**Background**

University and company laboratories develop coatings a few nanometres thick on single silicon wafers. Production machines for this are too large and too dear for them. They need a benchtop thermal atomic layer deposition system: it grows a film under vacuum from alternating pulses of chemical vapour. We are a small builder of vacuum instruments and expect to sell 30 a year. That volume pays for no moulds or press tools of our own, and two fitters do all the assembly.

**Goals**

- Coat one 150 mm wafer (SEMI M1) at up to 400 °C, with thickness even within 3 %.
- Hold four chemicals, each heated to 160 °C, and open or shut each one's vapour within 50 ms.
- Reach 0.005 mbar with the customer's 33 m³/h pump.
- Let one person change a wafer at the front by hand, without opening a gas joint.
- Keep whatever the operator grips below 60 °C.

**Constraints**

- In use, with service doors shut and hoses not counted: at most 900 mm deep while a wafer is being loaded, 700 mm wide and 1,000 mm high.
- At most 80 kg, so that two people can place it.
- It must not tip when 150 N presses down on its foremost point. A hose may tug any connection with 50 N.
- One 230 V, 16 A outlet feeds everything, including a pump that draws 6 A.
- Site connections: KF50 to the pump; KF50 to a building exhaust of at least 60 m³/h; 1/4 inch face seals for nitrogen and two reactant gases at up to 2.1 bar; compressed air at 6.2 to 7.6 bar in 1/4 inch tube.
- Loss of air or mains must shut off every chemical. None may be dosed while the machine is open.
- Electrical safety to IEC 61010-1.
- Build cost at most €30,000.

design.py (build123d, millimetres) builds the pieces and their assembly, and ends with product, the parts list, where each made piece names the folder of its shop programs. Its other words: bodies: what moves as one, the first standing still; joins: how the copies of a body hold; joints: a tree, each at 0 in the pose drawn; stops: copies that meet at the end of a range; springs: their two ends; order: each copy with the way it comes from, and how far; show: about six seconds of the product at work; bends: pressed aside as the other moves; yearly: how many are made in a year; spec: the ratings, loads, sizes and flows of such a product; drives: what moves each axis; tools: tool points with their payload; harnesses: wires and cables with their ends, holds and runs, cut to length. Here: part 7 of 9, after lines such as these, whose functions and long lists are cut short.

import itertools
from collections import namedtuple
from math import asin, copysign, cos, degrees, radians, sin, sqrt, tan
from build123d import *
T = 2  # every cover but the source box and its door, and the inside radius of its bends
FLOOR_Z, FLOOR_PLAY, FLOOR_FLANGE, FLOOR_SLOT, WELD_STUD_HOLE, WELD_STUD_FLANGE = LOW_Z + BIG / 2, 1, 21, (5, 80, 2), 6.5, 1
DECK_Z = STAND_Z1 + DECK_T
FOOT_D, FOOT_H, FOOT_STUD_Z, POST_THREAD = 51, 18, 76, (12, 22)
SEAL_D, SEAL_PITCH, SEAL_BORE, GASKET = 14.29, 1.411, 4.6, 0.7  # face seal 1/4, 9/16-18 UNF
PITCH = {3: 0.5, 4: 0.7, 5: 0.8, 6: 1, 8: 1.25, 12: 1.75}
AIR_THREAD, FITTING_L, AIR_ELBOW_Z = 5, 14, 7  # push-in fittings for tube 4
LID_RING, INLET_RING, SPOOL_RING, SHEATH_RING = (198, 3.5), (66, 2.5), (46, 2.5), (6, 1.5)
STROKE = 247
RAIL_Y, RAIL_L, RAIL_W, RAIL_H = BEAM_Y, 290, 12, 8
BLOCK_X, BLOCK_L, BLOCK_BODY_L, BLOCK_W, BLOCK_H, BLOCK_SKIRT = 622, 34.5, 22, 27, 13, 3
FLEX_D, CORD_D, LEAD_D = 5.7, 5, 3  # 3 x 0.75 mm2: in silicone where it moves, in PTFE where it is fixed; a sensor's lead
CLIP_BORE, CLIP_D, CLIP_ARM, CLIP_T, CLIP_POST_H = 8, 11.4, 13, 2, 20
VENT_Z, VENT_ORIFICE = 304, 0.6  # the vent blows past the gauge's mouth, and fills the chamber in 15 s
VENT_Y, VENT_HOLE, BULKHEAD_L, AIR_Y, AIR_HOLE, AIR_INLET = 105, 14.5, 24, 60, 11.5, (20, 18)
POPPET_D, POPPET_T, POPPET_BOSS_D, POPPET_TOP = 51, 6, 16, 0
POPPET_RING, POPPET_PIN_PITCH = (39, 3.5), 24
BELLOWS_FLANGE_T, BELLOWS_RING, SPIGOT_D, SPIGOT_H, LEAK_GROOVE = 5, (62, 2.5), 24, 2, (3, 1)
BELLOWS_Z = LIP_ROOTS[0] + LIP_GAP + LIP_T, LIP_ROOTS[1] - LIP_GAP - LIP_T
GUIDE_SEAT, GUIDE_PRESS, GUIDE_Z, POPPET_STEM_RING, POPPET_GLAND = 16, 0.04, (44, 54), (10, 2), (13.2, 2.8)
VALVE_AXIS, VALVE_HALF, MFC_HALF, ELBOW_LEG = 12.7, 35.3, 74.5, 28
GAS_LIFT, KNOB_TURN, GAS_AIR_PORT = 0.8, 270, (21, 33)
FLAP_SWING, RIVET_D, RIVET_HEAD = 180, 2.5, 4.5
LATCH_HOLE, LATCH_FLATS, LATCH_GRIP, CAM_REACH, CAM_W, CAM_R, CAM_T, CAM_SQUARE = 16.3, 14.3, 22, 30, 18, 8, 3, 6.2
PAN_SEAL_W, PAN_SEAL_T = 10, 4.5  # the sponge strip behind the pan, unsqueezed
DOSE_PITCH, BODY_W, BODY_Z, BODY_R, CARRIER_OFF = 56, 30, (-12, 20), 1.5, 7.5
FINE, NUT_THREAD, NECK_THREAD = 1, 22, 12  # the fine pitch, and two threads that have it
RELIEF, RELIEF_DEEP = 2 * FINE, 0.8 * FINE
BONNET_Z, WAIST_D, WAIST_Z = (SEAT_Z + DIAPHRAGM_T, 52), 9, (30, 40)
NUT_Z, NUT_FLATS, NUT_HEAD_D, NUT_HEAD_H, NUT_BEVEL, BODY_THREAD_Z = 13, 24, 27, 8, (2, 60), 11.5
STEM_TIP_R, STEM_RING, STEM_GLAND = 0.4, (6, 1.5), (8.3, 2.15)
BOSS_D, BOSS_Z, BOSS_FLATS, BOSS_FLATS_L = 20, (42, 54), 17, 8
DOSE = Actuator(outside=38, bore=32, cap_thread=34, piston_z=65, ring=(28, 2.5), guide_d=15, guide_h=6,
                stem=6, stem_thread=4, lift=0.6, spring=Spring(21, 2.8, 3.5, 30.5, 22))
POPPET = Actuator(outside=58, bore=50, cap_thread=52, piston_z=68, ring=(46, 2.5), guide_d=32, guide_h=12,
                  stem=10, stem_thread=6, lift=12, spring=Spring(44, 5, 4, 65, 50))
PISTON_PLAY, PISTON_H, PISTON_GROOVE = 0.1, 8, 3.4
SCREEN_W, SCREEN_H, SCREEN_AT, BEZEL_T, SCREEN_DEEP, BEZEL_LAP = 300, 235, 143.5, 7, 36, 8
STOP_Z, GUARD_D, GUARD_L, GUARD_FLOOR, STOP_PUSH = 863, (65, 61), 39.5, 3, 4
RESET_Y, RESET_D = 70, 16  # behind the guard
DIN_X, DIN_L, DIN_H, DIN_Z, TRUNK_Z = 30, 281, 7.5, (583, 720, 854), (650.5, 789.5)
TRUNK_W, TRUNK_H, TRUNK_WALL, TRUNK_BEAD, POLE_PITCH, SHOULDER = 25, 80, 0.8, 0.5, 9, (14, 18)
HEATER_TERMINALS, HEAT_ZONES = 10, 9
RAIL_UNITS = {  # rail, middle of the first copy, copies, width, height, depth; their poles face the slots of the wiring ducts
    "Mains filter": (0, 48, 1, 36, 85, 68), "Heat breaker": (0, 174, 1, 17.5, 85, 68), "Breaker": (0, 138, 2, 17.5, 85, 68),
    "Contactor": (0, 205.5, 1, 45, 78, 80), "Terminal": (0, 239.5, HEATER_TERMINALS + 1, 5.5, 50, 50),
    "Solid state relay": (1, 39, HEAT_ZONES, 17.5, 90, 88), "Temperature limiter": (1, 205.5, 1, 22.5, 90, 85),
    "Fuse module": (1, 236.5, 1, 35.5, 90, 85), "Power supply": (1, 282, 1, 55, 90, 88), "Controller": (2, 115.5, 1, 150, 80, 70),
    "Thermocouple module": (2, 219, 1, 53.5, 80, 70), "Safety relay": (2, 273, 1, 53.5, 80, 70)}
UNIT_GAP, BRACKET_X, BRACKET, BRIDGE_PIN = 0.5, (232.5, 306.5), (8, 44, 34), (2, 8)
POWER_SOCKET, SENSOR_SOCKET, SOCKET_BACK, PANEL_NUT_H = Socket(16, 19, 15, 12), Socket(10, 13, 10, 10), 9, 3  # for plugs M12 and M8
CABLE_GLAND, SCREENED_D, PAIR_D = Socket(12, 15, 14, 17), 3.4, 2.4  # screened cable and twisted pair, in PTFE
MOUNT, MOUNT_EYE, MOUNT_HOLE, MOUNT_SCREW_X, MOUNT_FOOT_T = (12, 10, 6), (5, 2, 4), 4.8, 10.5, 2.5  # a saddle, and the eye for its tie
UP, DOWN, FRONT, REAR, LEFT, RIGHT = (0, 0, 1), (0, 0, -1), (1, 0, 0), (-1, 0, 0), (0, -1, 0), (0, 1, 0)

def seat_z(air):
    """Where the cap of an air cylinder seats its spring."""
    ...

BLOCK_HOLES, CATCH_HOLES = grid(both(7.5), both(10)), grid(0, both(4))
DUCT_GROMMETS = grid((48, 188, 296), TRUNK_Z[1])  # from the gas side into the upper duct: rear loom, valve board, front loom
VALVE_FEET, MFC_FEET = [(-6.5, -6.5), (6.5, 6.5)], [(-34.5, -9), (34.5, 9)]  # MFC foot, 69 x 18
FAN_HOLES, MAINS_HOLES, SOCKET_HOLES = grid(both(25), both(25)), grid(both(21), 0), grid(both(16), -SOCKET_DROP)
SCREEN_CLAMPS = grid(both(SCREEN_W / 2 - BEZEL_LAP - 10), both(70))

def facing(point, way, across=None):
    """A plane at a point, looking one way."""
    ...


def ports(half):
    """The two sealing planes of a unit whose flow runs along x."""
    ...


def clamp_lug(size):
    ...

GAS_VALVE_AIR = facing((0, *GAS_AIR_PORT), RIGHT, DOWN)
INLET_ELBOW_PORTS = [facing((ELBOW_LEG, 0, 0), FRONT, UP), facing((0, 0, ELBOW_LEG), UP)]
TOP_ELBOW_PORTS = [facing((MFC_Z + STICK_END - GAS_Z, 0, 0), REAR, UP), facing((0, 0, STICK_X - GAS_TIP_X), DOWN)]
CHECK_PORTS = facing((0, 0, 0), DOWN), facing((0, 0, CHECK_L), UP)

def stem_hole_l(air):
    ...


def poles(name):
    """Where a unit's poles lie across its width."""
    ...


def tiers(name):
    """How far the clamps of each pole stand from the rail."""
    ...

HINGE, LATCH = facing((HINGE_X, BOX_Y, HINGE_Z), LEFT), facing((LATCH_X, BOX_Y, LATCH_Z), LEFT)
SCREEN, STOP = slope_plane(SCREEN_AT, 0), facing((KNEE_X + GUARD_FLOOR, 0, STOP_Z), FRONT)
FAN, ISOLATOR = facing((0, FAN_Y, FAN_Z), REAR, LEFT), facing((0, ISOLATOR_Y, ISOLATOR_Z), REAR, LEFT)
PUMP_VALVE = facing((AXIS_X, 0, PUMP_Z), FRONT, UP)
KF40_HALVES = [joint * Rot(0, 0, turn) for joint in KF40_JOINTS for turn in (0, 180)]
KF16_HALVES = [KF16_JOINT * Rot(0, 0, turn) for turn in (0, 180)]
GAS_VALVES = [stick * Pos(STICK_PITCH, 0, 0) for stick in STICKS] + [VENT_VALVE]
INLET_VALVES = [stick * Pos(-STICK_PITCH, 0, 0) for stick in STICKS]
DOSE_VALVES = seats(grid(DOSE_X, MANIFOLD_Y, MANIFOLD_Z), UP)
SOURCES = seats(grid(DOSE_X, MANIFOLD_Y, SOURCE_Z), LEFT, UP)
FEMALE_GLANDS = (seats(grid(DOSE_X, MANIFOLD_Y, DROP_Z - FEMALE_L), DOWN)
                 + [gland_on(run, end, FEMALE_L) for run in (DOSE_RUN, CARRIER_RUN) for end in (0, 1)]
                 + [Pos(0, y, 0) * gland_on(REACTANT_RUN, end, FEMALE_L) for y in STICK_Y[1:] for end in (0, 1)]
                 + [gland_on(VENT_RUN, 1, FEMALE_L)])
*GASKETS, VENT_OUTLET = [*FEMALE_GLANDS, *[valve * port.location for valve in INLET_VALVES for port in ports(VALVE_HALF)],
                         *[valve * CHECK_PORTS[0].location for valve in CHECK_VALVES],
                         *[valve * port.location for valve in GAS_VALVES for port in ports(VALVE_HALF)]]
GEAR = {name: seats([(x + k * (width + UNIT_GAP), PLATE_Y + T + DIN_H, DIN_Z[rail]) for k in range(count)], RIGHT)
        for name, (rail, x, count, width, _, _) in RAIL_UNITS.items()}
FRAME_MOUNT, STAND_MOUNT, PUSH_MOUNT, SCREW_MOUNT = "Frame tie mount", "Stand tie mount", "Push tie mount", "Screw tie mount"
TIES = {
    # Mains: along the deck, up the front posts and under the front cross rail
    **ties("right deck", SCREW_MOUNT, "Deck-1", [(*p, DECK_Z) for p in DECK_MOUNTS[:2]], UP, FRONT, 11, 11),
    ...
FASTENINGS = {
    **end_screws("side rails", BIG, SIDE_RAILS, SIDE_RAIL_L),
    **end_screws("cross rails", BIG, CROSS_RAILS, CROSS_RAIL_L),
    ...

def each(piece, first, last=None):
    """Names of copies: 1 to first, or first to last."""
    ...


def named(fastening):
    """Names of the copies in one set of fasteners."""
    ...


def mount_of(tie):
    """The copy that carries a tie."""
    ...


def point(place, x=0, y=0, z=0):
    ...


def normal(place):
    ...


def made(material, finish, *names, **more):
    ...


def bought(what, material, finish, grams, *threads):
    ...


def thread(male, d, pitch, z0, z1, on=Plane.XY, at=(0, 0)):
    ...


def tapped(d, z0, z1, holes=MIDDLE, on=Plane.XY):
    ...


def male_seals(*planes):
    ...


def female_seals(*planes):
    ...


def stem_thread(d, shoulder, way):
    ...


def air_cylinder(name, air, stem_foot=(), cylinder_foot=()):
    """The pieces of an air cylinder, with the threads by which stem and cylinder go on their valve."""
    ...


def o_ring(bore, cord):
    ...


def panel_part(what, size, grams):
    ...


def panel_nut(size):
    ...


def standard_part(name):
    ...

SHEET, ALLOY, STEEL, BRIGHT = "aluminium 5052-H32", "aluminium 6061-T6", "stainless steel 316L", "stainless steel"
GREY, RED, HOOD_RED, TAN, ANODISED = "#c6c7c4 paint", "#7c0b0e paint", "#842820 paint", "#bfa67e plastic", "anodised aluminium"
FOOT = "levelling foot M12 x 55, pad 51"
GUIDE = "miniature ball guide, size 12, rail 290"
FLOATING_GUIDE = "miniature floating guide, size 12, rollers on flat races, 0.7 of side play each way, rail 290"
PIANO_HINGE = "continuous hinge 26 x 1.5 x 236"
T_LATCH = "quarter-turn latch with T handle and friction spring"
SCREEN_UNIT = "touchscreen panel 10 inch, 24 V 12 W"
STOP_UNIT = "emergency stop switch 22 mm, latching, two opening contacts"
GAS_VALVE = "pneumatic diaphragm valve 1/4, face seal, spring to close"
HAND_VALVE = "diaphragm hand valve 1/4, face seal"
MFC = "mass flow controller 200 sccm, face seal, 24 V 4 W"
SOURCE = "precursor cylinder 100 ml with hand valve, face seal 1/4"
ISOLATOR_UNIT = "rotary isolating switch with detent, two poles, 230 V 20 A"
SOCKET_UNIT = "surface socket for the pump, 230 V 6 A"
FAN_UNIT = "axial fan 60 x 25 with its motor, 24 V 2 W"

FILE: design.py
RAIL_GEAR = {
    "Mains filter": ("mains filter 230 V 20 A", "#a9adb2 plastic", 240),
    "Heat breaker": ("circuit breaker with 30 mA earth leakage trip, one pole and neutral, 230 V 10 A", "white plastic", 120),
    "Breaker": ("circuit breaker with 30 mA earth leakage trip, one pole and neutral, 230 V 6 A", "white plastic", 120),
    "Contactor": ("contactor, four poles and a mirror contact, 230 V 20 A, coil 24 V 4 W", "#4b4f55 plastic", 330),
    "Terminal": ("three-level terminal block 2.5 mm2 for live, neutral and earth", "light grey plastic", 14),
    "End bracket": ("end bracket 8 wide", "#4b4f55 plastic", 8),
    "Solid state relay": ("solid state relay with heat sink, 230 V 10 A", "black plastic", 140),
    "Temperature limiter": ("safety temperature limiter, type K, 24 V 2 W", "#d8b21c plastic", 160),
    "Fuse module": ("distributor with four electronic fuses of 1 to 2 A, 24 V, its 0 V earthed by the rail", "#4b4f55 plastic", 110),
    "Power supply": ("power supply 230 V to 24 V 120 W", "#a9adb2 plastic", 520),
    "Controller": ("programmable controller with analogue I/O, 24 V 10 W", "#4b4f55 plastic", 480),
    "Thermocouple module": ("thermocouple input module, twelve isolated channels, 24 V 2 W", "#4b4f55 plastic", 190),
    "Safety relay": ("configurable safety relay with monitored reset, ten inputs, three outputs, 24 V 3 W", "#d8b21c plastic", 230)}

PIECES = {
    **made("aluminium 6063-T6", ANODISED, "Stand post", threads=tapped(POST_THREAD[0], 0, POST_THREAD[1])),
    **made("aluminium 6063-T6", ANODISED, "Stand side rail", "Stand cross rail", "Loader beam", "End beam",
           "Upper post", "Upper side rail", "Upper cross rail"),
    **made(ALLOY, ANODISED, "Deck"),
    **made(SHEET, "aluminium", "Floor", "Cable trough", "Screen clamp", "Hood hanger", "Source rack", "Source keeper", "Electrics plate",
           "Exhaust flange", "Vent baffle"),
    **made(SHEET, GREY, "Left panel", "Right panel", "Rear panel", "Top panel", "Front panel", "Fascia", "Gas plate",
           "Source box", "Drip pan", "Box brace", "Door strike"),
    **made(SHEET, RED, "Source door", "Service panel", "Console head", "Console panel"),
    **made(SHEET, HOOD_RED, "Hood band", "Hood face"),
    **made("acetal (POM)", "#c98b26 plastic", "Stop guard"),
    **made("aluminium 6063-T6", "aluminium", "Exhaust duct"),
    **made(ALLOY, "aluminium", "Chamber", "Chamber lid", "Showerhead", "Door plate", "Heater bar", "Pipe saddle", "Saddle cap", "Exhaust port"),
    **made(ALLOY, "#bfa67e paint", "Door post"),
    **made("PEEK", TAN, "Door cover", "Door grip", "Chamber spacer"),
    **made("stainless steel 304", BRIGHT, "Latch cam", "Gland plate", "Bar spacer", "Tow arm"),
    **made("stainless steel 304L", BRIGHT, "Spool flange", "Spool tube", "Valve flange", "Gauge flange", "Pump tube", "Pump flange",
           "Angle valve body", "Valve port"),
    **made(STEEL, BRIGHT, "Inlet flange", "Heat shield", "Shield post", "Tray", "Chuck", "Dose line", "Carrier line", "Reactant line",
           "Vent line", "Link tube", "End tube", "Bellows", "Bellows flange"),
    **made(STEEL, BRIGHT, "Dose body", threads=[thread(False, NUT_THREAD, FINE, BODY_Z[1], BODY_THREAD_Z)]),
    **made("stainless spring steel 301", BRIGHT, "Door catch", flexible=True),
    **made("PFA", "white plastic", "Dose seat"),
    **made("stainless steel 316", BRIGHT, "Dose button"),
    **made("stainless steel 17-4PH", BRIGHT, "Bonnet", threads=[thread(True, NECK_THREAD, FINE, BONNET_Z[1], WAIST_Z[1])]),
    **made("stainless steel 316", BRIGHT, "Bonnet nut", threads=[thread(True, NUT_THREAD, FINE, NUT_Z, BODY_Z[1])]),
    **air_cylinder("Dose", DOSE, cylinder_foot=[thread(False, NECK_THREAD, FINE, BOSS_Z[0], BONNET_Z[1] - RELIEF)]),
    **made(STEEL, BRIGHT, "Poppet", threads=tapped(POPPET.stem_thread, POPPET_TOP, POPPET_TOP - stem_hole_l(POPPET))),
    **air_cylinder("Poppet", POPPET, stem_foot=[stem_thread(POPPET.stem_thread, POPPET_TOP, -1)]),
    **made("FR4", "green plastic", "Valve board"),

    "Foot": bought(FOOT, "PA6-GF30", "black plastic", 45),
    "Foot stud": bought(FOOT, "steel", "zinc steel", 55, thread(True, 12, PITCH[12], FOOT_STUD_Z, FOOT_H + 11)),
    "End cap": bought("end cap for profile 40 x 40", "PA6", "black plastic", 7),
    "Weld stud": bought("weld stud M4x12, ISO 13918", "aluminium 5083", "aluminium", 0.5, thread(True, 4, 0.7, 12, WELD_STUD_FLANGE)),
    "Weld pin": bought("plain weld pin 4x12, ISO 13918", "aluminium 5083", "aluminium", 0.5),
    "Thumb screw": bought("knurled thumb screw M4x12", STEEL, BRIGHT, 9, thread(True, 4, 0.7, 0, -12)),
    "Earth socket": bought("wrist strap bonding stud M4", "brass", "nickel", 5, thread(True, 4, 0.7, 0, -10)),
    "Touchscreen": bought(SCREEN_UNIT, "PC-ABS", "black plastic", 1300, *tapped(4, -SCREEN_DEEP, 10 - SCREEN_DEEP, SCREEN_CLAMPS)),
    "Screen glass": bought(SCREEN_UNIT, "glass", "#1c2833 plastic", 140),
    "Stop switch": bought(STOP_UNIT, "PA6", "black plastic", 35, thread(True, 22, 1, 0, -16)),
    "Stop button": bought(STOP_UNIT, "PA6", "#c0181a plastic", 15),
    "Stop switch nut": bought("switch nut M22x1", "PA6", "black plastic", 2, thread(False, 22, 1, 0, 5)),
    "Reset button": bought("piezo push button 16 mm, 24 V", "aluminium", "#2f5fb0 paint", 10, thread(True, RESET_D, 1, 0, -16)),
    "Reset button nut": bought("switch nut M16x1", "brass", "nickel", 4, thread(False, RESET_D, 1, 0, 4)),
    "Hinge frame leaf": bought(PIANO_HINGE, "stainless steel 304", BRIGHT, 85),
    "Hinge door leaf": bought(PIANO_HINGE, "stainless steel 304", BRIGHT, 55),
    "Latch housing": bought(T_LATCH, "zinc", "black paint", 25, thread(True, 16, 1, 0, 0.2 - LATCH_GRIP)),
    "Latch handle": bought(T_LATCH, "PA6-GF30", "black plastic", 45, *tapped(4, 0.2 - LATCH_GRIP - CAM_T, 8 - LATCH_GRIP)),
    "Latch nut": bought("latch nut M16x1", "steel", "zinc steel", 5, thread(False, 16, 1, 0, 4)),
    "Pan seal": bought(f"self-adhesive closed-cell silicone sponge strip {PAN_SEAL_W} x {PAN_SEAL_T}", "foam", "black rubber", 4),
    "Proximity sensor": bought("flat inductive sensor 28 x 16 x 7, side face, range 4 on all metals, 24 V 0.3 W", "PBT-GF30", "black plastic", 10),
    "Door O-ring": bought("O-ring 139 x 3.5, FKM 60 Shore A", "rubber FKM", "black rubber", 8),
    "Lid O-ring": o_ring(*LID_RING), "Inlet O-ring": o_ring(*INLET_RING), "Spool O-ring": o_ring(*SPOOL_RING),
    "Sheath O-ring": o_ring(*SHEATH_RING), "Stem O-ring": o_ring(*STEM_RING), "Piston O-ring": o_ring(*DOSE.ring),
    "Poppet O-ring": o_ring(*POPPET_RING), "Valve body O-ring": o_ring(*BELLOWS_RING),
    "Poppet stem O-ring": o_ring(*POPPET_STEM_RING), "Poppet piston O-ring": o_ring(*POPPET.ring),
    "Wall heater": bought("cartridge heater 10 x 200 with mounting tab, 230 V 200 W", "stainless steel 304", BRIGHT, 75),
    "Manifold heater": bought("cartridge heater 6.5 x 180, 230 V 150 W", "stainless steel 304", BRIGHT, 30),
    "Screw thermocouple": bought("thermocouple type K, M6", STEEL, BRIGHT, 8, thread(True, 6, 1, 0, -9)),
    **{name: bought(f"thermal cut-out {limit} C, manual reset, M4", "ceramic", "white plastic", 10, thread(True, 4, 0.7, 0, -6))
       for name, limit in (("Thermostat", 180), ("Manifold cut-out", 220))},
    **{f"{side} {part}": piece for side, unit in (("Guide", GUIDE), ("Floating", FLOATING_GUIDE)) for part, piece in (
        ("rail", bought(unit, "stainless steel 440C", BRIGHT, 188)),
        ("block", bought(unit, "stainless steel 440C", BRIGHT, 31, *tapped(3, BLOCK_H, BLOCK_H - 4, BLOCK_HOLES))),
        ("wiper", bought(unit, "acetal (POM)", "black plastic", 1.5)))},
    "Door spacer": bought("ceramic spacer 10 x 5.5 x 13", "steatite", "white plastic", 2),
    "Buffer": bought("stop buffer 10 x 6 on a steel stud M5", "rubber PU", "black rubber", 2, thread(True, 5, PITCH[5], 0, -5)),
    "Heater terminal": bought("ceramic terminal block, two poles, each for two wires of 0.75 mm2", "steatite", "white plastic", 6),
    "Chuck terminal": bought("ceramic terminal block, four poles", "steatite", "white plastic", 10),
    "Chuck heater": bought("sheathed cable heater 3, formed, cold ends with ceramic-sealed sleeves 6 x 30, 230 V 600 W", "nickel alloy 625", BRIGHT, 50),
    "Chuck thermocouple": bought("sheathed thermocouple 3, twin type K, with a ceramic-sealed sleeve 6 x 30", "nickel alloy 625", BRIGHT, 10),
    "Wafer": {**bought("silicon wafer 150", "silicon", "#4a5060 paint", 27), "prop": True},
    "Stem bush": bought("sintered plain bush 10 x 16 x 10, ISO 2795, with dry lubricant", "sintered bronze", "bronze", 8),
    "Vacuum gauge": bought("Pirani gauge KF16, 24 V 1 W", STEEL, BRIGHT, 120),
    **{f"KF{size} {part}": bought(f"KF{size} centring ring with FKM O-ring", material, finish, size / 5)
       for size in (16, 40) for part, material, finish in (("centring ring", STEEL, BRIGHT), ("O-ring", "rubber FKM", "black rubber"))},
    **{f"KF{size} clamp half": bought(f"half of a bolted KF{size} clamp", "aluminium", "aluminium", size,
                                      *tapped(4, -0.5, -8, [(-clamp_lug(size), 0)], Plane.XZ)) for size in (16, 40)},
    "Inlet elbow": bought("union elbow, face seal 1/4", STEEL, BRIGHT, 50, *male_seals(*INLET_ELBOW_PORTS)),
    "Top elbow": bought("miniature weld elbow with male glands, face seal 1/4", STEEL, BRIGHT, 55, *male_seals(*TOP_ELBOW_PORTS)),
    "Inlet valve": bought(HAND_VALVE, STEEL, BRIGHT, 240, *female_seals(*ports(VALVE_HALF)), *tapped(4, -VALVE_AXIS, 8 - VALVE_AXIS, VALVE_FEET)),
    "Inlet knob": bought(HAND_VALVE, STEEL, "black plastic", 35),
    "Gas valve": bought(GAS_VALVE, STEEL, BRIGHT, 260, *female_seals(*ports(VALVE_HALF)), *tapped(4, -VALVE_AXIS, 8 - VALVE_AXIS, VALVE_FEET),
                        *tapped(AIR_THREAD, 0, -4.5, on=GAS_VALVE_AIR)),
    "Gas plunger": bought(GAS_VALVE, STEEL, BRIGHT, 30),
    "Flow controller": bought(MFC, STEEL, BRIGHT, 520, *male_seals(*ports(MFC_HALF)), *tapped(4, -VALVE_AXIS, 8 - VALVE_AXIS, MFC_FEET)),
    "Flow controller head": bought(MFC, "aluminium", "#1a2050 paint", 90),
    "Flow controller coil": bought(MFC, "steel", "black paint", 35),
    "Flow controller socket": bought(MFC, "steel", "nickel", 5),
    "Vent bulkhead": bought("bulkhead union, face seal 1/4", STEEL, BRIGHT, 55, *male_seals(ports(BULKHEAD_L)[1]),
                            thread(True, SEAL_D, SEAL_PITCH, 4.8 - BULKHEAD_L, T, Plane.YZ)),
    "Vent bulkhead nut": bought("jam nut 9/16-18", STEEL, BRIGHT, 6, thread(False, SEAL_D, SEAL_PITCH, 0, 5)),
    "Air bulkhead": bought("bulkhead elbow, 1/4 compression to push-in 6", STEEL, BRIGHT, 45, thread(True, 11.11, 1.27, -20, T, Plane.YZ)),
    "Air bulkhead nut": bought("jam nut 7/16-20", STEEL, BRIGHT, 5, thread(False, 11.11, 1.27, 0, 5)),
    "Male gland": bought("weld gland for tube 6 with male nut, face seal 1/4", STEEL, BRIGHT, 27, *male_seals(Plane.XY)),
    "Female gland": bought("weld gland for tube 6 with female nut, face seal 1/4", STEEL, BRIGHT, 33, *female_seals(Plane.XY)),
    "Gasket": bought("metal gasket, face seal 1/4", "nickel alloy 200", "nickel", 0.5),
    "Orifice gasket": bought(f"metal gasket with an orifice of {VENT_ORIFICE}, face seal 1/4", "nickel alloy 200", "nickel", 0.7),
    "Check valve": bought("all-welded check valve, face seal 1/4 male to female, opens at 0.14 bar, to 200 C", STEEL, BRIGHT, 85,
                          *female_seals(CHECK_PORTS[0]), *male_seals(CHECK_PORTS[1])),
    "Line heater": bought("silicone heating band with insulation, thermocouple and thermal fuse, 230 V 75 W", "silicone", "#b5482a rubber", 90),
    "Diaphragm": {**bought("valve diaphragm 20.8 x 0.2, cobalt alloy", "cobalt alloy", BRIGHT, 0.6), "flexible": True},
    "Air fitting": bought("push-in fitting M5 for PTFE tube 4, FKM seals, to 150 C", "brass", "nickel", 4, thread(True, 5, 0.8, 0, -4)),
    "Air elbow": bought("push-in swivel elbow M5 for tube 4", "brass", "nickel", 6, thread(True, 5, 0.8, 0, -4)),
    "Source": bought(SOURCE, STEEL, BRIGHT, 420, *male_seals(ports(VALVE_HALF)[1])),
    "Source knob": bought(SOURCE, STEEL, "black plastic", 35),
    "Source jacket": bought("sewn wrap-round heating jacket 230 V 80 W with thermocouple and thermal fuse", "fabric", "#5c5e58 rubber", 140),
    "Manifold jacket": bought("sewn wrap-round insulating jacket for four valves", "fabric", "#5c5e58 rubber", 130),
    "Chamber jacket": bought("sewn wrap-round insulating jacket, glass felt 10", "fabric", "#5c5e58 rubber", 350),
    "Pump line jacket": bought("sewn wrap-round heating jacket for a KF40 angle valve and spool, 230 V 120 W, with thermocouple and thermal fuse",
                               "fabric", "#5c5e58 rubber", 220),
    "DIN rail": bought(f"DIN rail 35 x 7.5 x {DIN_L}", "steel", "zinc steel", 95),
    "Wiring duct": bought(f"slotted wiring duct {TRUNK_W} x {TRUNK_H} x {DIN_L}, halogen-free, to 90 C", "PC-ABS V0", "grey plastic", 45),
    "Duct lid": bought(f"snap-on lid for wiring duct {TRUNK_W} x {DIN_L}", "PC-ABS V0", "grey plastic", 13),
    **{name: bought(f"{what}, clip for DIN rail", "PA6 V0", finish, grams) for name, (what, finish, grams) in RAIL_GEAR.items()},
    "Neutral bridge": bought("insulated jumper bar, ten pins at 6", "copper", "#3f6fd6 plastic", 8),
    "Exhaust switch": bought("differential air pressure switch, 20 to 200 Pa, 24 V", "PA6 V0", "black plastic", 70),
    "Pilot island": bought("island of nine 3/2 solenoid pilots with pressure switch, 24 V 9 W", "aluminium", "aluminium", 520),
    "Mains inlet": bought("mains inlet IEC 60320 C20 with plug retainer, 230 V 16 A", "PA6 V0", "black plastic", 40),
    "Inlet boot": bought("insulating boot for a C20 inlet", "silicone", "black rubber", 6),
    "Isolator": bought(ISOLATOR_UNIT, "PA6 V0", "black plastic", 75),
    "Isolator knob": bought(ISOLATOR_UNIT, "PA6 V0", "black plastic", 12),
    "Pump socket": bought(SOCKET_UNIT, "aluminium", "#6c6c6c paint", 60, *tapped(3, 0, 7, SOCKET_HOLES)),
    "Pump socket face": bought(SOCKET_UNIT, "PA6 V0", "black plastic", 15),
    "Fan": bought(FAN_UNIT, "PBT-GF30", "black plastic", 45, *tapped(4, 0, 25, FAN_HOLES)),
    "Fan rotor": bought(FAN_UNIT, "PBT-GF30", "black plastic", 20),
    "Fan guard": bought("finger guard 60", "PA6", "black plastic", 7),
    "Grommet": bought("grommet 12 x 2", "silicone", "black rubber", 1),
    "Tube grommet": bought("grommet 8 x 2", "silicone", "black rubber", 0.4),
    "Loom grommet": bought("grommet 17 x 2 for two cables of 3", "silicone", "black rubber", 1.5),
    "Mains grommet": bought("grommet 12 x 2 for a cable of 4.5", "silicone", "black rubber", 1),
    "Plate grommet": bought("grommet 17 x 2, bore 13", "silicone", "black rubber", 1),
    "Duct grommet": bought("grommet 56 x 2 for tube 50", "silicone", "black rubber", 4),
    "Carrier grommet": bought("slit membrane grommet 20 x 2 for tube 6", "silicone", "black rubber", 1),
    "Line grommet": bought("slit grommet 20 x 2 for tube 16", "silicone", "black rubber", 1),
    "Trough grommet": bought("grommet 14 x 2", "silicone", "black rubber", 1),
    "Deck bush": bought("membrane grommet 28 x 6 for a bundle of 10 and three cables of 3 to 5", "silicone", "black rubber", 6),
    "Cable clip": bought(f"P-clip for cable {CLIP_BORE}, lined with silicone", "stainless steel 304", BRIGHT, 4),
    "Jacket socket": panel_part("panel socket M12, S-coded, two poles and earth, 630 V 12 A, with PTFE leads", POWER_SOCKET, 22),
    "Thermocouple socket": panel_part("panel socket M8, four poles, type K contacts", SENSOR_SOCKET, 8),
    "Sensor socket": panel_part("panel socket M8, three poles, 30 V 4 A, with PTFE leads", SENSOR_SOCKET, 8),
    "Cable gland": panel_part("cable gland M12 for cables of 3 to 6", CABLE_GLAND, 12),
    "Jacket socket nut": panel_nut(POWER_SOCKET), "Sensor socket nut": panel_nut(SENSOR_SOCKET), "Cable gland nut": panel_nut(CABLE_GLAND),
    "Flow controller plug": bought("D-sub plug, nine poles, in a low metallised hood with side entry", "ABS", "nickel", 18),
    FRAME_MOUNT: bought("quarter-turn cable tie clip for slot 6, heat-stabilised", "PA6-GF30", "black plastic", 1),
    STAND_MOUNT: bought("quarter-turn cable tie clip for slot 8, heat-stabilised", "PA6-GF30", "black plastic", 2),
    PUSH_MOUNT: bought(f"push-in cable tie mount for a hole of {MOUNT_HOLE}", "PEEK", TAN, 1),
    SCREW_MOUNT: bought("cable tie mount for a screw M4", "PEEK", TAN, 1),
    **{kind: standard_part(kind) for kind, _ in FASTENINGS.values()},
}

# ---- What moves. Each valve: its name, place, moving copies, fixed copy, lift, rated and peak force, speed.
LINE_VALVES = [(name, place, [f"Gas plunger-{k}"], f"Gas valve-{k}", GAS_LIFT, 470, 580, 40)
               for k, (name, place) in enumerate(zip(("carrier", "reactant 1", "reactant 2", "vent"), GAS_VALVES), 1)]
AIR_VALVES = [
    *[(f"dose {k}", place, [f"{p}-{k}" for p in ("Dose piston", "Dose stem", "Piston O-ring", "Dose button", "Diaphragm")], f"Dose cylinder-{k}",
       DOSE.lift, 480, 590, 40) for k, place in enumerate(DOSE_VALVES, 1)],
    ("pump valve", PUMP_VALVE.location, [f"Poppet{p}-1" for p in (" piston", " piston O-ring", " stem", "", " O-ring")], "Poppet cylinder-1",
     POPPET.lift, 1160, 1430, 50),
    *LINE_VALVES]
HAND_VALVES = [*[(f"inlet {k}", place, f"Inlet knob-{k}", f"Inlet valve-{k}") for k, place in enumerate(INLET_VALVES, 1)],
               *[(f"source {k}", place, f"Source knob-{k}", f"Source-{k}") for k, place in enumerate(SOURCES, 1)]]

BODIES = {
    "frame": ["Deck-1"],
    "loader": ["Guide block-1", "Floating block-1", *each("Door post", 2), "Door plate-1", "Door cover-1", "Door grip-1", "Tow arm-1",
               "Gland plate-1", *each("Sheath O-ring", 3), *each("Chuck terminal", 2), "Tray-1", "Chuck-1", "Chuck heater-1",
               "Chuck thermocouple-1", "Wafer-1", *each("Guide wiper", 2), *each("Floating wiper", 2), *each("Door spacer", 4), "Cable clip-2",
               *[n for s in ("door posts", "door", "grip", "gland plate", "chuck terminal", "door clip", "tow arm", "tray", "chuck")
                 for n in named(s)],
               *named("door earth washer"), *named("door earth lug"), *named("door earth")],
    "source door": ["Source door-1", "Hinge door leaf-1", "Latch housing-1", "Latch nut-1", "Weld stud-3",
                    *[n for s in ("door rivets", "flap earth washer", "flap earth lug 1", "flap earth nut") for n in named(s)]],
    "latch": ["Latch handle-1", "Latch cam-1", *named("cam washer"), *named("cam lock"), *named("cam")],
    "stop button": ["Stop button-1"],
    "isolator": ["Isolator knob-1"],
    "fan": ["Fan rotor-1"],
    **{name: moving for name, _, moving, *_ in AIR_VALVES},
    **{name: [knob] for name, _, knob, _ in HAND_VALVES},
}


def joint(name, kind, place, on="frame", **more):
    return {"name": name, "type": kind, "on": on, "moves": name, "at": point(place), "axis": normal(place), **more}


def stop(name, at, *between):
    return {"joint": name, "at": at, "between": list(between)}


def sprung(copy, body, place, foot, head):
    return {"copy": copy, "from": [body, point(place, z=foot)], "to": ["frame", point(place, z=head)]}


# The loader runs free by hand, until it rides over the door catch, which holds it shut
JOINTS = [
    joint("loader", "slide", facing((BLOCK_X, RAIL_Y, DECK_Z + RAIL_H / 2), FRONT).location, range=[-STROKE, 0], holds_by="hand"),
    joint("source door", "hinge", facing(HINGE.origin, DOWN).location, range=[0, FLAP_SWING], after={"latch": 90}, holds_by="hand"),
    joint("latch", "hinge", LATCH.location, "source door", range=[0, 90], holds_by=["Latch housing-1", "Latch handle-1"]),
    joint("stop button", "slide", STOP.location, range=[-STOP_PUSH, 0], holds_by=["Stop switch-1", "Stop button-1"]),
    joint("isolator", "hinge", ISOLATOR.location, range=[0, 90], holds_by=["Isolator-1", "Isolator knob-1"]),
    joint("fan", "hinge", FAN.location),
    *[joint(name, "slide", place, range=[0, lift]) for name, place, _, _, lift, *_ in AIR_VALVES],
    *[joint(name, "screw", place, range=[-KNOB_TURN, 0], pitch=1, holds_by=[valve, knob]) for name, place, knob, valve in HAND_VALVES],
]
STOPS = [
    stop("loader", -STROKE, "Door plate-1", "Chamber-1"), stop("loader", 0, "Guide wiper-1", "Buffer-2"),
    stop("source door", 0, "Source door-1", "Door strike-1"),
    stop("source door", FLAP_SWING, "Source door-1", "Source box-1"),
    *[stop("latch", at, "Latch handle-1", "Latch housing-1") for at in (0, 90)],
    *[stop("isolator", at, "Isolator knob-1", "Isolator-1") for at in (0, 90)],
    *[stop("stop button", at, "Stop button-1", "Stop switch-1") for at in (-STOP_PUSH, 0)],
    *[stop(f"dose {k}", 0, f"Diaphragm-{k}", f"Dose seat-{k}") for k in range(1, 5)],
    *[stop(f"dose {k}", DOSE.lift, f"Dose piston-{k}", screw) for k, screw in enumerate(named("lift screws"), 1)],
    stop("pump valve", 0, "Poppet-1", "Angle valve body-1"), stop("pump valve", POPPET.lift, "Poppet piston-1", "Poppet cap-1"),
    *[stop(name, at, moving[0], fixed) for name, _, moving, fixed, lift, *_ in LINE_VALVES for at in (0, lift)],
    *[stop(name, at, knob, valve) for name, _, knob, valve in HAND_VALVES for at in (-KNOB_TURN, 0)],
]
SPRINGS = [
    *[sprung(f"Dose spring-{k}", f"dose {k}", valve, DOSE.piston_z + PISTON_H, seat_z(DOSE)) for k, valve in enumerate(DOSE_VALVES, 1)],
    sprung("Poppet spring-1", "pump valve", PUMP_VALVE.location, POPPET.piston_z + PISTON_H, seat_z(POPPET)),
    sprung("Bellows-1", "pump valve", PUMP_VALVE.location, *BELLOWS_Z),
]
# Forces are those of the pistons at 6.2 and 7.6 bar; at full lift the springs take 270 N of a dose valve's, and 725 N of the pump valve's.
DRIVES = [*[{"joint": name, "by": [fixed, moving[0]], "rated": rated, "peak": peak, "speed": speed, "brake": False}
            for name, _, moving, fixed, _, rated, peak, speed in AIR_VALVES],
          {"joint": "fan", "by": ["Fan-1", "Fan rotor-1"], "rated": 0.003, "peak": 0.005, "speed": 24000, "brake": False}]


def joined(how, host, *guests):
    return [[guest, host, how] for guest in guests]


PRESSED_IN = {
    "Deck-1": ("chamber dowels", "rail dowels"),
    "Cable trough-1": ("clip stud", "clip post"),
    "Left panel-1": ("source box nuts", "hanger nuts", "rack nuts", "pressure tap nut", "left earth stud"),
    "Right panel-1": ("right earth stud",),
    "Hood band-1": ("hood earth stud",),
    "Vent baffle-1": ("baffle nuts",),
    "Rear panel-1": ("gas plate nuts", "mains inlet nuts", "isolator nuts", "mains earth stud", "rear earth stud"),
    "Front panel-1": ("lower thumb nuts",),
    "Console head-1": ("head left nuts", "head right nuts", "head top nuts"),
    "Console panel-1": ("console left nuts", "console right nuts", "console chin nuts"),
    "Hood hanger-1": ("hood nuts",),
    "Source rack-1": ("keeper nuts",),
    "Door strike-1": ("door sensor nuts",),
    "Box brace-1": ("box earth stud", "hinge earth stud"),
    "Electrics plate-1": ("DIN rails nuts", "pilots nuts", "exhaust switch nuts", "standoffs", "plate earth stud", "bonds stud"),
}
LINES = {"Dose line-1": (5, 6), "Carrier line-1": (7, 8), "Reactant line-1": (9, 10), "Reactant line-2": (11, 12), "Vent line-1": (13, 13)}
# Glands are butt welded to their tubes with an orbital head, the bellows to its lips by micro-plasma, and weld studs by discharge;
# all other seams are TIG welded, under argon where gas flows. The threads of the air cylinders and their stems are set with threadlocker,
JOINS = [
    *[j for host, sets in PRESSED_IN.items() for s in sets for j in joined("press", host, *named(s))],
    *joined("press", "End beam-1", *each("End cap", 2)),
    *joined("snap", "Deck-1", *each("Deck bush", 2)),
    *joined("press", "Chamber-1", "Door O-ring-1"),
    *joined("press", "Mains inlet-1", "Inlet boot-1"),
    *joined("snap", "Poppet-1", "Poppet O-ring-1"),
    *joined("press", "Poppet cylinder-1", "Stem bush-1"),
    *joined("snap", "Left panel-1", *[f"{way} grommet-1" for way in ("Loom", "Mains", "Duct", "Carrier", "Line")], *each("Tube grommet", 6)),
    *joined("braze", "Chuck-1", "Chuck heater-1", "Chuck thermocouple-1"),  # in a vacuum furnace, with nickel filler
    *joined("rests", "Chuck-1", "Wafer-1"),
    *joined("glue", "Touchscreen-1", "Screen glass-1"),
    *joined("weld", "Left panel-1", *each("Weld stud", 2)),
    *joined("weld", "Source door-1", "Weld stud-3"),

    *joined("weld", "Source box-1", "Drip pan-1", "Door strike-1", "Box brace-1"),
    *joined("glue", "Drip pan-1", "Pan seal-1"),
    *joined("stake", "Hinge frame leaf-1", *named("frame rivets")),
    *joined("stake", "Hinge door leaf-1", *named("door rivets")),
    *joined("weld", "Hood band-1", "Hood face-1", *each("Weld pin", 2)),
    *joined("weld", "Exhaust flange-1", "Exhaust duct-1", "Exhaust port-1"),
    *joined("weld", "Angle valve body-1", *each("Valve port", 2)),
    *joined("weld", "Bellows flange-1", "Bellows-1"),
    *joined("weld", "Inlet flange-1", *each("Male gland", 3)),
    *joined("weld", "Spool tube-1", "Spool flange-1", "Valve flange-1", "Gauge flange-1", "Male gland-6"),
    *joined("weld", "Pump tube-1", "Valve flange-2", "Pump flange-1"),
    *[j for line, glands in LINES.items() for j in joined("weld", line, *each("Female gland", *glands))],
    *joined("weld", "Vent line-1", "Male gland-7"),
    *joined("weld", "End tube-1", "Dose body-1", "Male gland-4"),
    *joined("weld", "End tube-2", "Dose body-4", "Male gland-5"),
    *[j for k in range(1, 4) for j in joined("weld", f"Link tube-{k}", *each("Dose body", k, k + 1))],
    *[j for k in range(1, 5) for j in joined("weld", f"Link tube-{k + 3}", f"Dose body-{k}", f"Female gland-{k}")],
    *[[f"Dose seat-{k}", f"Dose body-{k}", "press"] for k in range(1, 5)],
    *[[f"Source jacket-{k}", f"Source-{k}", "press"] for k in range(1, 5)],  # drawn tight by its press studs
    *joined("tie", "Dose line-1", "Line heater-1"),
    *[j for name, (rail, _, count, *_) in RAIL_UNITS.items() for j in joined("clamp", f"DIN rail-{rail + 1}", *each(name, count))],
    *joined("clamp", "DIN rail-1", *each("End bracket", 2)),
    *joined("press", "Neutral bridge-1", *each("Terminal", HEATER_TERMINALS)),
    *[[f"Duct lid-{k}", f"Wiring duct-{k}", "snap"] for k in (1, 2)],
    *joined("snap", "Electrics plate-1", *each("Plate grommet", len(DUCT_GROMMETS))), *joined("snap", "Gas plate-1", *each("Tube grommet", 7, 9)),
    *[[mount_of(name), tie.host, "snap" if tie.mount == PUSH_MOUNT else "clamp"] for name, tie in TIES.items() if tie.mount != SCREW_MOUNT],
    *[[f"Flow controller plug-{k}", f"Flow controller socket-{k}", "press"] for k in (1, 2, 3)],  # and two jack screws lock it
]


# ---- Order of assembly

def put(way, travel, *names):
    return {"put": list(names), "from": list(way), "travel": travel}


def start(*names):
    return {"put": list(names)}


def wrap(name):
    """The line heater is wound; a jacket is laid round and buttoned"""
    return {"put": [name], "in_place": "wound"}


def sprung_on(name):
    """A slit grommet is opened round its tube."""
    return {"put": [name], "in_place": "opened"}


def bring(names, *moves):
    """Several straight moves (way, length), listed from the place outward."""
    return {"put": list(names), "path": [[v * length for v in way] for way, length in moves]}


def group(name, *steps):
    return {"group": name, "steps": list(steps)}


def fit(*sets, only=slice(None), via=()):
    """Steps for sets of fasteners: each comes via those moves and then along its axis; a hammer nut is turned across its slot."""
    steps = []
    for name in sets:
        kind, places = FASTENINGS[name]
        chosen = list(zip(named(name), places))[only]
        if kind.startswith("Slot nut"):
            steps += [{**put(normal(p), 12, n), "turn": {"at": point(p), "axis": normal(p), "angle": 90}} for n, p in chosen]
            continue
        travel = int(kind.rpartition("x")[2]) + 2 if "x" in kind else 12
        for way in dict.fromkeys(tuple(normal(p)) for _, p in chosen):
            steps.append(bring([n for n, p in chosen if tuple(normal(p)) == way], (way, travel), *via))
    return steps


def bonded(name):
    return fit(name + " washer", name + " lug", name)


def on_stud(name):
    return fit(name + " washer", *[lug for lug in FASTENINGS if lug.startswith(name + " lug")], name + " nut")


def with_mounts(*hosts):
    """Steps for the tie mounts on some pieces; those in a slot are turned across it."""
    steps = []
    for name, (mount, host, place, _) in TIES.items():
        turn = {"turn": {"at": point(place), "axis": normal(place), "angle": 90}} if mount in (FRAME_MOUNT, STAND_MOUNT) else {}
        if host.startswith(hosts):
            steps.append({**put(normal(place), 10, mount_of(name)), **turn})
    return steps


def with_inserts(sheet):
    return start(sheet), *fit(*PRESSED_IN[sheet])


def with_end_screws(piece, screws, k):
    return group(f"{piece} {k}", start(f"{piece}-{k}"), *fit(screws, only=slice(2 * k - 2, 2 * k)))


def lowered(piece, screws, *numbers):
    return [step for k in numbers for step in (with_end_screws(piece, screws, k), put(UP, 360, f"@{piece} {k}"))]


def with_gaskets(first, last):
    return [put(normal(GASKETS[k - 1]), 16, f"Gasket-{k}") for k in range(first, last + 1)]


def welded_line(line, *more):
    first, last = LINES[line]
    glands = [put(normal(FEMALE_GLANDS[k - 1]), 20, f"Female gland-{k}") for k in range(first, last + 1)]
    return group(line.lower(), start(line), *glands, *more, *with_gaskets(first, last))


def clamped(size, halves, first, screws, *via):
    ways = [Plane(half).y_dir for half in halves[first - 1:first + 1]]
    steps = [bring([f"KF{size} clamp half-{first + k}"], (way, 40), *via) for k, way in enumerate(ways)]
    return steps + [s for k, way in enumerate(ways, screws) for s in fit("clamps", only=slice(k, k + 1), via=[(way, 30), *via])]


def dose_valve(k):
    """The bonnet nut is tightened last, once the air port faces the cabinet"""
    return [
        *[put(UP, 60, f"{piece}-{k}") for piece in ("Dose seat", "Diaphragm", "Dose button", "Bonnet", "Bonnet nut")],
        group(f"cylinder {k}", start(f"Dose cylinder-{k}"), put(DOWN, 15, f"Stem O-ring-{k}")), put(UP, 70, f"@cylinder {k}"),
        group(f"piston {k}", start(f"Dose piston-{k}"), put(DOWN, 12, f"Dose stem-{k}"), put(UP, 15, f"Piston O-ring-{k}")),
        put(UP, 100, f"@piston {k}"), put(UP, 40, f"Dose spring-{k}"), put(UP, 30, f"Dose cap-{k}"), put(RIGHT, 20, f"Air fitting-{k}")]


def pump_valve():
    """The insert is built up on the bench, where a pin spanner can hold the poppet, and goes into the body whole."""
    insert = group(
        "valve insert", start("Bellows flange-1"), put(REAR, 10, "Bellows-1"), put(REAR, 25, "Poppet-1"), put(FRONT, 60, "Poppet stem-1"),
        put(REAR, 70, "Poppet O-ring-1", "Valve body O-ring-1"),
        group("poppet cylinder", start("Poppet cylinder-1"), put(REAR, 20, "Poppet stem O-ring-1"), put(REAR, 20, "Stem bush-1"),
              put(LEFT, 25, "Air fitting-5")),
        put(FRONT, 45, "@poppet cylinder"),
        group("poppet piston", start("Poppet piston-1"), put(FRONT, 20, "Poppet piston O-ring-1")), put(FRONT, 70, "@poppet piston"))
    return group(
        "pump valve", start("Angle valve body-1"), put(UP, 15, "Valve port-1"), put(REAR, 15, "Valve port-2"),
        insert, put(FRONT, 70, "@valve insert"), *fit("pump valve"), put(FRONT, 65, "Poppet spring-1"), put(FRONT, 40, "Poppet cap-1"))


def gas_stick(k):
    return group(
        f"stick {k}",
        start(*[f"Flow controller{part}-{k}" for part in ("", " head", " coil", " socket")]),
        group(f"gas valve {k}", start(f"Gas valve-{k}", f"Gas plunger-{k}"), put(RIGHT, 15, f"Air elbow-{k}"),
              *with_gaskets(20 + 2 * k, 21 + 2 * k)),
        put(UP, 30, f"@gas valve {k}"), put(UP, 30, f"Top elbow-{k}"),
        group(f"inlet valve {k}", start(f"Inlet valve-{k}", f"Inlet knob-{k}"), *with_gaskets(12 + 2 * k, 13 + 2 * k)),
        put(DOWN, 30, f"@inlet valve {k}"), put(DOWN, 30, f"Inlet elbow-{k}"))


FROM_BELOW, OVER_SIDE_RAIL = [(DOWN, 130), (LEFT, 270)], [(LEFT, 40), (UP, 80), (LEFT, 230)]
FRAME_STEPS = [
    start(*each("Stand post", 4)),
    *lowered("Stand side rail", "side rails", 1, 2), *lowered("Stand cross rail", "cross rails", 1, 2),
    *[step for k in range(1, 5) for step in (
        group(f"foot {k}", start(f"Foot-{k}", f"Foot stud-{k}"), put(UP, 35, f"Nut M12-{k}"), put(UP, 25, f"Washer M12-{k}")),
        put(DOWN, 30, f"@foot {k}"))],
    *fit("floor nuts"), put(UP, 300, "Floor-1"), *fit("floor"),
    *lowered("Stand side rail", "side rails", 3, 4), *lowered("Stand cross rail", "cross rails", 3),
    group("loader frame", start("Stand cross rail-4"),
          with_end_screws("Loader beam", "beams", 1), put(LEFT, 100, "@Loader beam 1"),
          with_end_screws("Loader beam", "beams", 2), put(RIGHT, 100, "@Loader beam 2"),
          put(RIGHT, 260, "End beam-1"), put(LEFT, 15, "End cap-1"), put(RIGHT, 15, "End cap-2"),
          *fit("cross rails", only=slice(6, 8))),
    put(UP, 60, "@loader frame"),
    group("trough", *with_inserts("Cable trough-1"), put(REAR, 10, "Trough grommet-1"), put(UP, 45, "Cable clip-1", "Cable clip-3"),
          *fit("clip nut", "feed clip")),
    *fit("trough nuts"), put(UP, 60, "@trough"), *fit("trough", "deck nuts"), *with_mounts("Stand", "Loader beam"),
    group("deck", *with_inserts("Deck-1"), put(UP, 20, *each("Deck bush", 2), *each("Upper post", 4)), *fit("upper posts")),
    put(UP, 30, "@deck"), *fit("deck"), *bonded("deck earth"), *bonded("panel earth"), *with_mounts("Deck"), *fit("deck mounts"),
    put(UP, 20, *each("Heater terminal", 2)), *fit("heater terminals"),
    *lowered("Upper cross rail", "upper cross rails", 1, 2, 3, 4), *lowered("Upper side rail", "upper side rails", 1, 2, 3),
    *with_mounts("Upper"),
]
CHAMBER_STEPS = [
    group("chamber", start("Chamber-1"), put(RIGHT, 210, *each("Wall heater", 4)), *fit("wall heaters"),
          put(REAR, 15, "Screw thermocouple-1", "Thermostat-1"), *bonded("chamber earth"),
          put(UP, 80, *each("Shield post", 3)), put(UP, 80, "Heat shield-1"), *fit("heat shield"),
          put(FRONT, 10, "Door O-ring-1"), put(UP, 10, "Lid O-ring-1"),
          group("lid", start("Chamber lid-1"), put(DOWN, 10, "Showerhead-1"), *fit("showerhead"),
                group("inlet", start("Inlet flange-1"), *[put(UP, 45, f"Male gland-{k}") for k in (2, 1, 3)], put(DOWN, 10, "Inlet O-ring-1")),
                put(UP, 10, "@inlet"), *fit("inlet flange")),
          put(UP, 30, "@lid"), *fit("lid")),
    put(UP, 20, *each("Chamber spacer", 4)), bring(["@chamber"], (UP, 12), (FRONT, 620)), *fit("chamber", via=FROM_BELOW),
    group("spool", start("Spool tube-1"), put(LEFT, 15, "Gauge flange-1"), put(RIGHT, 15, "Male gland-6"),
          put(UP, 15, "Spool flange-1"), put(DOWN, 15, "Valve flange-1"), put(UP, 10, "Spool O-ring-1"),
          put(LEFT, 10, "KF16 centring ring-1", "KF16 O-ring-1"), put(LEFT, 20, "Vacuum gauge-1"), *clamped(16, KF16_HALVES, 1, 4)),
    bring(["@spool"], (DOWN, 70), (LEFT, 260)), *fit("spool", via=FROM_BELOW),
    put(DOWN, 10, "KF40 centring ring-1", "KF40 O-ring-1"),
    pump_valve(), bring(["@pump valve"], (DOWN, 8), (RIGHT, 260)), *clamped(40, KF40_HALVES, 1, 0),
    welded_line("Vent line-1", put(REAR, 20, "Male gland-7")), put(RIGHT, 160, "@vent line-1"),
    group("vent valve", start("Gas valve-4", "Gas plunger-4"), put(RIGHT, 15, "Air elbow-4"), *with_gaskets(28, 28),
          put(FRONT, 16, "Orifice gasket-1"), put(REAR, 30, "Vent bulkhead-1")),
    put(REAR, 130, "@vent valve"),
    welded_line("Dose line-1"), put(UP, 420, "@dose line-1"),
    *[step for k in (1, 2) for step in (
        group(f"check valve {k}", start(f"Check valve-{k}"), *with_gaskets(19 + k, 19 + k)), put(UP, 420, f"@check valve {k}"),
        welded_line(f"Reactant line-{k}"), bring([f"@reactant line-{k}"], (UP, 20), (FRONT, 10), (UP, 400)))],
    wrap("Chamber jacket-1"),
]
ALONG_RAILS = [*[(place.position.X, f"{name}-{k}") for name, places in GEAR.items() for k, place in enumerate(places, 1)],
               *zip(BRACKET_X, each("End bracket", 2))]
ELECTRICS_STEPS = [
    group("electrics", *with_inserts("Electrics plate-1"), put(RIGHT, 10, "Grommet-1", *each("Plate grommet", 3)),
          *on_stud("plate earth"), *on_stud("bonds"),
          put(RIGHT, 60, *each("DIN rail", 3), *each("Wiring duct", 2)), *fit("DIN rails"),
          *[put(FRONT, 300, name) for _, name in sorted(ALONG_RAILS)],
          put(RIGHT, 15, "Neutral bridge-1"),
          put(LEFT, 40, "Pilot island-1", "Valve board-1"), *fit("pilots", "board")),
    *fit("electrics nuts"), put(UP, 360, "@electrics"), *fit("electrics"), *with_mounts("Electrics plate"),
    bring(["Exhaust switch-1"], (LEFT, 20), *OVER_SIDE_RAIL), *fit("exhaust switch", via=OVER_SIDE_RAIL),
]
GAS_STEPS = [
    *fit("rear panel top nuts", "rear panel foot nuts"),
    group("rear panel", *with_inserts("Rear panel-1"), *on_stud("rear earth"), *on_stud("mains earth"), *on_stud("mains bonds"),
          put(FRONT, 30, "Air bulkhead-1"), put(REAR, 30, "Air bulkhead nut-1"),
          put(REAR, 30, "Mains inlet-1"), put(FRONT, 30, "Inlet boot-1"), put(REAR, 30, "Pump socket-1", "Pump socket face-1"),
          put(REAR, 45, "Isolator-1", "Isolator knob-1"), *fit("isolator"),
          put(FRONT, 30, "Fan-1", "Fan rotor-1"), put(REAR, 30, "Fan guard-1"),
          *fit("mains inlet", "pump socket", "fan")),
    bring(["KF40 centring ring-2", "KF40 O-ring-2"], (REAR, 8), (LEFT, 260)),
    put(REAR, 60, "@rear panel"), *fit("rear panel top", "rear panel foot"), put(REAR, 30, "Vent bulkhead nut-1"),
    group("pump tube", start("Pump tube-1"), put(FRONT, 15, "Valve flange-2"), put(REAR, 15, "Pump flange-1")),
    put(REAR, 180, "@pump tube"), *clamped(40, KF40_HALVES, 3, 2, (LEFT, 110), (UP, 30), (LEFT, 190)),
    bring(["Saddle cap-1"], (RIGHT, 22), (UP, 60), (LEFT, 300)), bring(["Pipe saddle-1"], (LEFT, 40), (UP, 30), (LEFT, 180)),
    *fit("saddle cap", "saddle"), wrap("Pump line jacket-1"),
    *fit("left panel nuts", "heater bar nuts"),
    group("left panel", *with_inserts("Left panel-1"), put(RIGHT, 10, *each("Weld stud", 2)),
          group("hanger", *with_inserts("Hood hanger-1")), put(LEFT, 20, "@hanger"), *fit("hanger"),
          group("rack", *with_inserts("Source rack-1")), put(LEFT, 20, "@rack"), *fit("rack"), *on_stud("left earth"),
          put(RIGHT, 10, "Loom grommet-1", "Mains grommet-1", "Duct grommet-1", *each("Tube grommet", 6), "Air fitting-6"),
          put(LEFT, 15, *each("Jacket socket", 4), *each("Thermocouple socket", 4), "Sensor socket-1"),
          put(RIGHT, 15, *each("Jacket socket nut", 4), *each("Sensor socket nut", 5)), *with_mounts("Left panel")),
    put(LEFT, 60, "@left panel"), *fit("left panel"), *fit("left stud nuts", via=[(RIGHT, 60), (FRONT, 330)]),
    group("manifold", start("Dose body-1"),
          *[put(FRONT, 20, name) for k in range(1, 4) for name in (f"Link tube-{k}", f"Dose body-{k + 1}")],
          put(REAR, 20, "End tube-1"), put(FRONT, 20, "End tube-2"), put(RIGHT, 20, *each("Male gland", 4, 5)),
          put(DOWN, 20, *each("Link tube", 4, 7)), put(DOWN, 20, *each("Female gland", 4)), *with_gaskets(1, 4),
          *[step for k in range(1, 5) for step in dose_valve(k)], *fit("lift nuts", "lift screws"),
          group("heater bar", start("Heater bar-1"), put(FRONT, 190, "Manifold heater-1", "Screw thermocouple-2"),
                *fit("manifold heater"), put(REAR, 15, "Manifold cut-out-1"), *bonded("manifold earth")),
          put(DOWN, 120, "@heater bar"), *fit("dose bodies")),
    put(LEFT, 30, *each("Bar spacer", 2)), put(LEFT, 100, "@manifold"), *fit("heater bar"),
    wrap("Line heater-1"), wrap("Manifold jacket-1"), sprung_on("Carrier grommet-1"), sprung_on("Line grommet-1"),
    welded_line("Carrier line-1"), bring(["@carrier line-1"], (RIGHT, 16), (FRONT, 10), (UP, 260)),
    group("gas plate", start("Gas plate-1"), put(REAR, 15, *each("Tube grommet", 7, 9), *each("Cable gland", 3)),
          put(FRONT, 15, *each("Cable gland nut", 3)),
          *[step for k in (1, 2, 3) for step in (gas_stick(k), put(REAR, 140, f"@stick {k}"))], *fit("sticks")),
    put(REAR, 90, "@gas plate"), *fit("gas plate"), put(REAR, 15, *each("Flow controller plug", 3)),
]
LOADER_STEPS = [
    put(UP, 20, "Proximity sensor-1"), bring(["Door catch-1"], (FRONT, 10), (UP, 20)), *fit("loader sensor", "catch"),
    put(UP, 20, "Guide rail-1", "Floating rail-1"), *fit("guide rails"),
    *[put(FRONT, 60, f"{side} block-1", *each(f"{side} wiper", 2)) for side in ("Guide", "Floating")], put(UP, 20, *each("Buffer", 2)),
    put(UP, 20, *each("Door post", 2)), *fit("door posts"),
    *fit("fascia nuts"), put(FRONT, 340, "Fascia-1"), *fit("fascia"),
    group("door", start("Tray-1"),
          group("chuck", start("Chuck-1"), put(DOWN, 20, "Chuck heater-1", "Chuck thermocouple-1")), put(UP, 20, "@chuck"), *fit("chuck"),
          put(FRONT, 30, "Door plate-1"), *fit("tray"), put(FRONT, 12, *each("Sheath O-ring", 3)),
          put(FRONT, 12, "Gland plate-1", *each("Chuck terminal", 2), "Cable clip-2", "Tow arm-1"),
          *fit("gland plate", "chuck terminal", "door clip", "tow arm"), *bonded("door earth"),
          group("cover", start("Door cover-1"), put(FRONT, 10, "Door grip-1"), *fit("grip")),
          put(FRONT, 40, "@cover"), put(FRONT, 20, *each("Door spacer", 4))),
    bring(["@door"], (UP, 70), (FRONT, 320)), *fit("door"),
]
COVER_STEPS = [
    group("source box", start("Source box-1"), group("strike", *with_inserts("Door strike-1")), put(UP, 300, "@strike"),
          put(DOWN, 20, "Drip pan-1"), group("brace", *with_inserts("Box brace-1")), put(UP, 20, "@brace"),
          *on_stud("box earth"), *on_stud("hinge earth"), *with_mounts("Box brace"),
          put(REAR, 20, "Proximity sensor-2"), *fit("door sensor"),
          bring(["Hinge frame leaf-1", "Hinge door leaf-1"], (RIGHT, 20), (FRONT, 60), (RIGHT, 150)), *fit("frame rivets"),
          group("source door", start("Source door-1"), put(RIGHT, 10, "Weld stud-3"), *on_stud("flap earth")),
          put(LEFT, 20, "@source door"), *fit("door rivets"),
          put(LEFT, 40, "Latch housing-1", "Latch handle-1"), put(RIGHT, 160, "Latch nut-1"),
          bring(["Latch cam-1"], (RIGHT, 30), (REAR, 40), (RIGHT, 130)), *fit("cam washer", "cam lock", "cam"),
          put(RIGHT, 10, "Pan seal-1")),
    *[step for k in range(1, 5) for step in (
        bring([f"Source-{k}", f"Source knob-{k}"], (DOWN, 15), (LEFT, 120)), wrap(f"Source jacket-{k}"))],
    put(LEFT, 60, "Source keeper-1"), bring(each("Thumb screw", 5, 6), (UP, 14), (LEFT, 60)),
    bring(["@source box"], (DOWN, 10), (LEFT, 160)), *fit("source box", via=[(LEFT, 42), (UP, 520)]),
    group("hood", *with_inserts("Hood band-1"), put(LEFT, 10, "Hood face-1"), put(DOWN, 10, *each("Weld pin", 2)), *on_stud("hood earth")),
    bring(["@hood"], (UP, 14), (LEFT, 200)), *fit("hood"),
    group("console", *with_inserts("Console panel-1"), put(SCREEN.z_dir, 50, "Touchscreen-1", "Screen glass-1"),
          put(-SCREEN.z_dir, 45, *each("Screen clamp", 4)), *fit("screen clamps", "screen jacks")),
    put(FRONT, 300, "@console"), *fit("console left", "console chin"),
    group("head", *with_inserts("Console head-1"), put(FRONT, 10, "Stop guard-1"), put(FRONT, 100, "Stop switch-1", "Stop button-1"),
          put(REAR, 60, "Stop switch nut-1"), put(FRONT, 20, "Reset button-1"), put(REAR, 30, "Reset button nut-1")),
    put(FRONT, 300, "@head"), *fit("head left"),
    put(RIGHT, 60, *each("Duct lid", 2)),
    *fit("top panel nuts"), put(UP, 10, "Top panel-1"), *fit("top panel", "head top"),
    *fit("front panel nuts", "earth socket nuts", "upper thumb nuts"),
    group("front panel", *with_inserts("Front panel-1")), bring(["@front panel"], (FRONT, 30), (DOWN, 45), (FRONT, 270)),
    *fit("front panel"), put(FRONT, 15, "Earth socket-1"),
    bring(["Service panel-1"], (FRONT, 30), (DOWN, 45), (FRONT, 270)), put(FRONT, 15, *each("Thumb screw", 4)),
    *fit("exhaust nuts", "right panel top nuts", "right panel foot nuts"),
    group("exhaust", start("Exhaust flange-1"), put(LEFT, 10, "Exhaust duct-1"), put(RIGHT, 10, "Exhaust port-1")),
    put(RIGHT, 400, "@exhaust"), *fit("exhaust"),
    group("right panel", *with_inserts("Right panel-1"), *on_stud("right earth"),
          group("baffle", *with_inserts("Vent baffle-1")), put(LEFT, 10, "@baffle"), *fit("baffle")),
    bring(["@right panel"], (RIGHT, 18), (FRONT, 140), (RIGHT, 45)),
    *fit("right panel top", "right panel foot", "console right", "head right"),
    bring(["Wafer-1"], (UP, 50), (FRONT, 320)),
]


# ---- Harnesses
SSR, LIMITER, FUSES, PSU = "Solid state relay", "Temperature limiter", "Fuse module", "Power supply"
PLC, MODULE, RELAY = "Controller", "Thermocouple module", "Safety relay"
MAINS_DUCT, SIGNAL_DUCT = 0, 1
FLOOR_LANE, CONSOLE_LANE, REAR_LANE, FRONT_LANE = 82, 96, 108, 120  # y of the bundles in a duct
WALL_LANE, SLOT_LEAD = 8, 10  # from a duct's middle to the wires that go down its wall; the straights at a jog
LEAD_ON, PAIR_LEAD_ON = 15, 27  # from a slot to its fork: wires, twisted pairs
FAN_OUT_Z, SOURCE_LANE = 526, (80, 536)  # under the terminals: the cords from the right; y and z of the bundle from the left
VOLTS, INLET_AMPS, HEAT_AMPS, PUMP_AMPS, PSU_AMPS = 230, 16, 9, 6, 0.6
# Each terminal's load: its relay and its watts
HEAT_LOADS = {"chuck": (1, 600), "rear wall": (2, 400), "front wall": (2, 400), "manifold": (3, 150),
              **{f"jacket {k}": (3 + k, 80) for k in range(1, 5)}, "dose line": (8, 75), "pump line": (9, 120)}
MAINS_COLOURS = {"L": "brown", "N": "blue", "PE": "green-yellow"}
EARTH, HOT_EARTH, SUPPLE_EARTH = (f"2.5 mm2 green-yellow{kind}" for kind in ("", " PTFE", " silicone"))
PLUS, MINUS, SIGNAL = "0.5 mm2 dark blue", "0.5 mm2 blue-white", "0.25 mm2 dark blue"
SLEEVED = {"cover": "white sleeve"}
TWIN_TYPE_K = "4x0.22 PTFE thermocouple cable, type K, two twisted pairs, fine-stranded", LEAD_D
FLEX, CORD, SCREENED = ("3x0.75 silicone cable", FLEX_D), ("3x0.75 PTFE cable", CORD_D), ("5x0.14 screened PTFE cable", SCREENED_D)


def xyz(vector):
    return [round(v, 2) + 0.0 for v in vector]


def end(copy, by, at, out, **more):
    return {"on": copy, "by": by, "at": xyz(at), "out": xyz(out), **more}


def pinned(copy, by, out, pins, **more):
    """An end whose wires each have a place of their own."""
    middle = sum((Vector(*p) for p in pins.values()), Vector()) / len(pins)
    return end(copy, by, middle, out, pins=pins, **more)


def clamps(unit, side, pole, *pins, k=1, tier=0):
    """Ferrules in one pole of copy k of a unit on the rails, from that tier toward the rail."""
    place, x, y = GEAR[unit][k - 1], poles(unit)[pole], -side * RAIL_UNITS[unit][4] / 2
    return pinned(f"{unit}-{k}", "ferrule", (0, 0, side), {pin: point(place, x, y, tiers(unit)[n]) for n, pin in enumerate(pins, tier)})
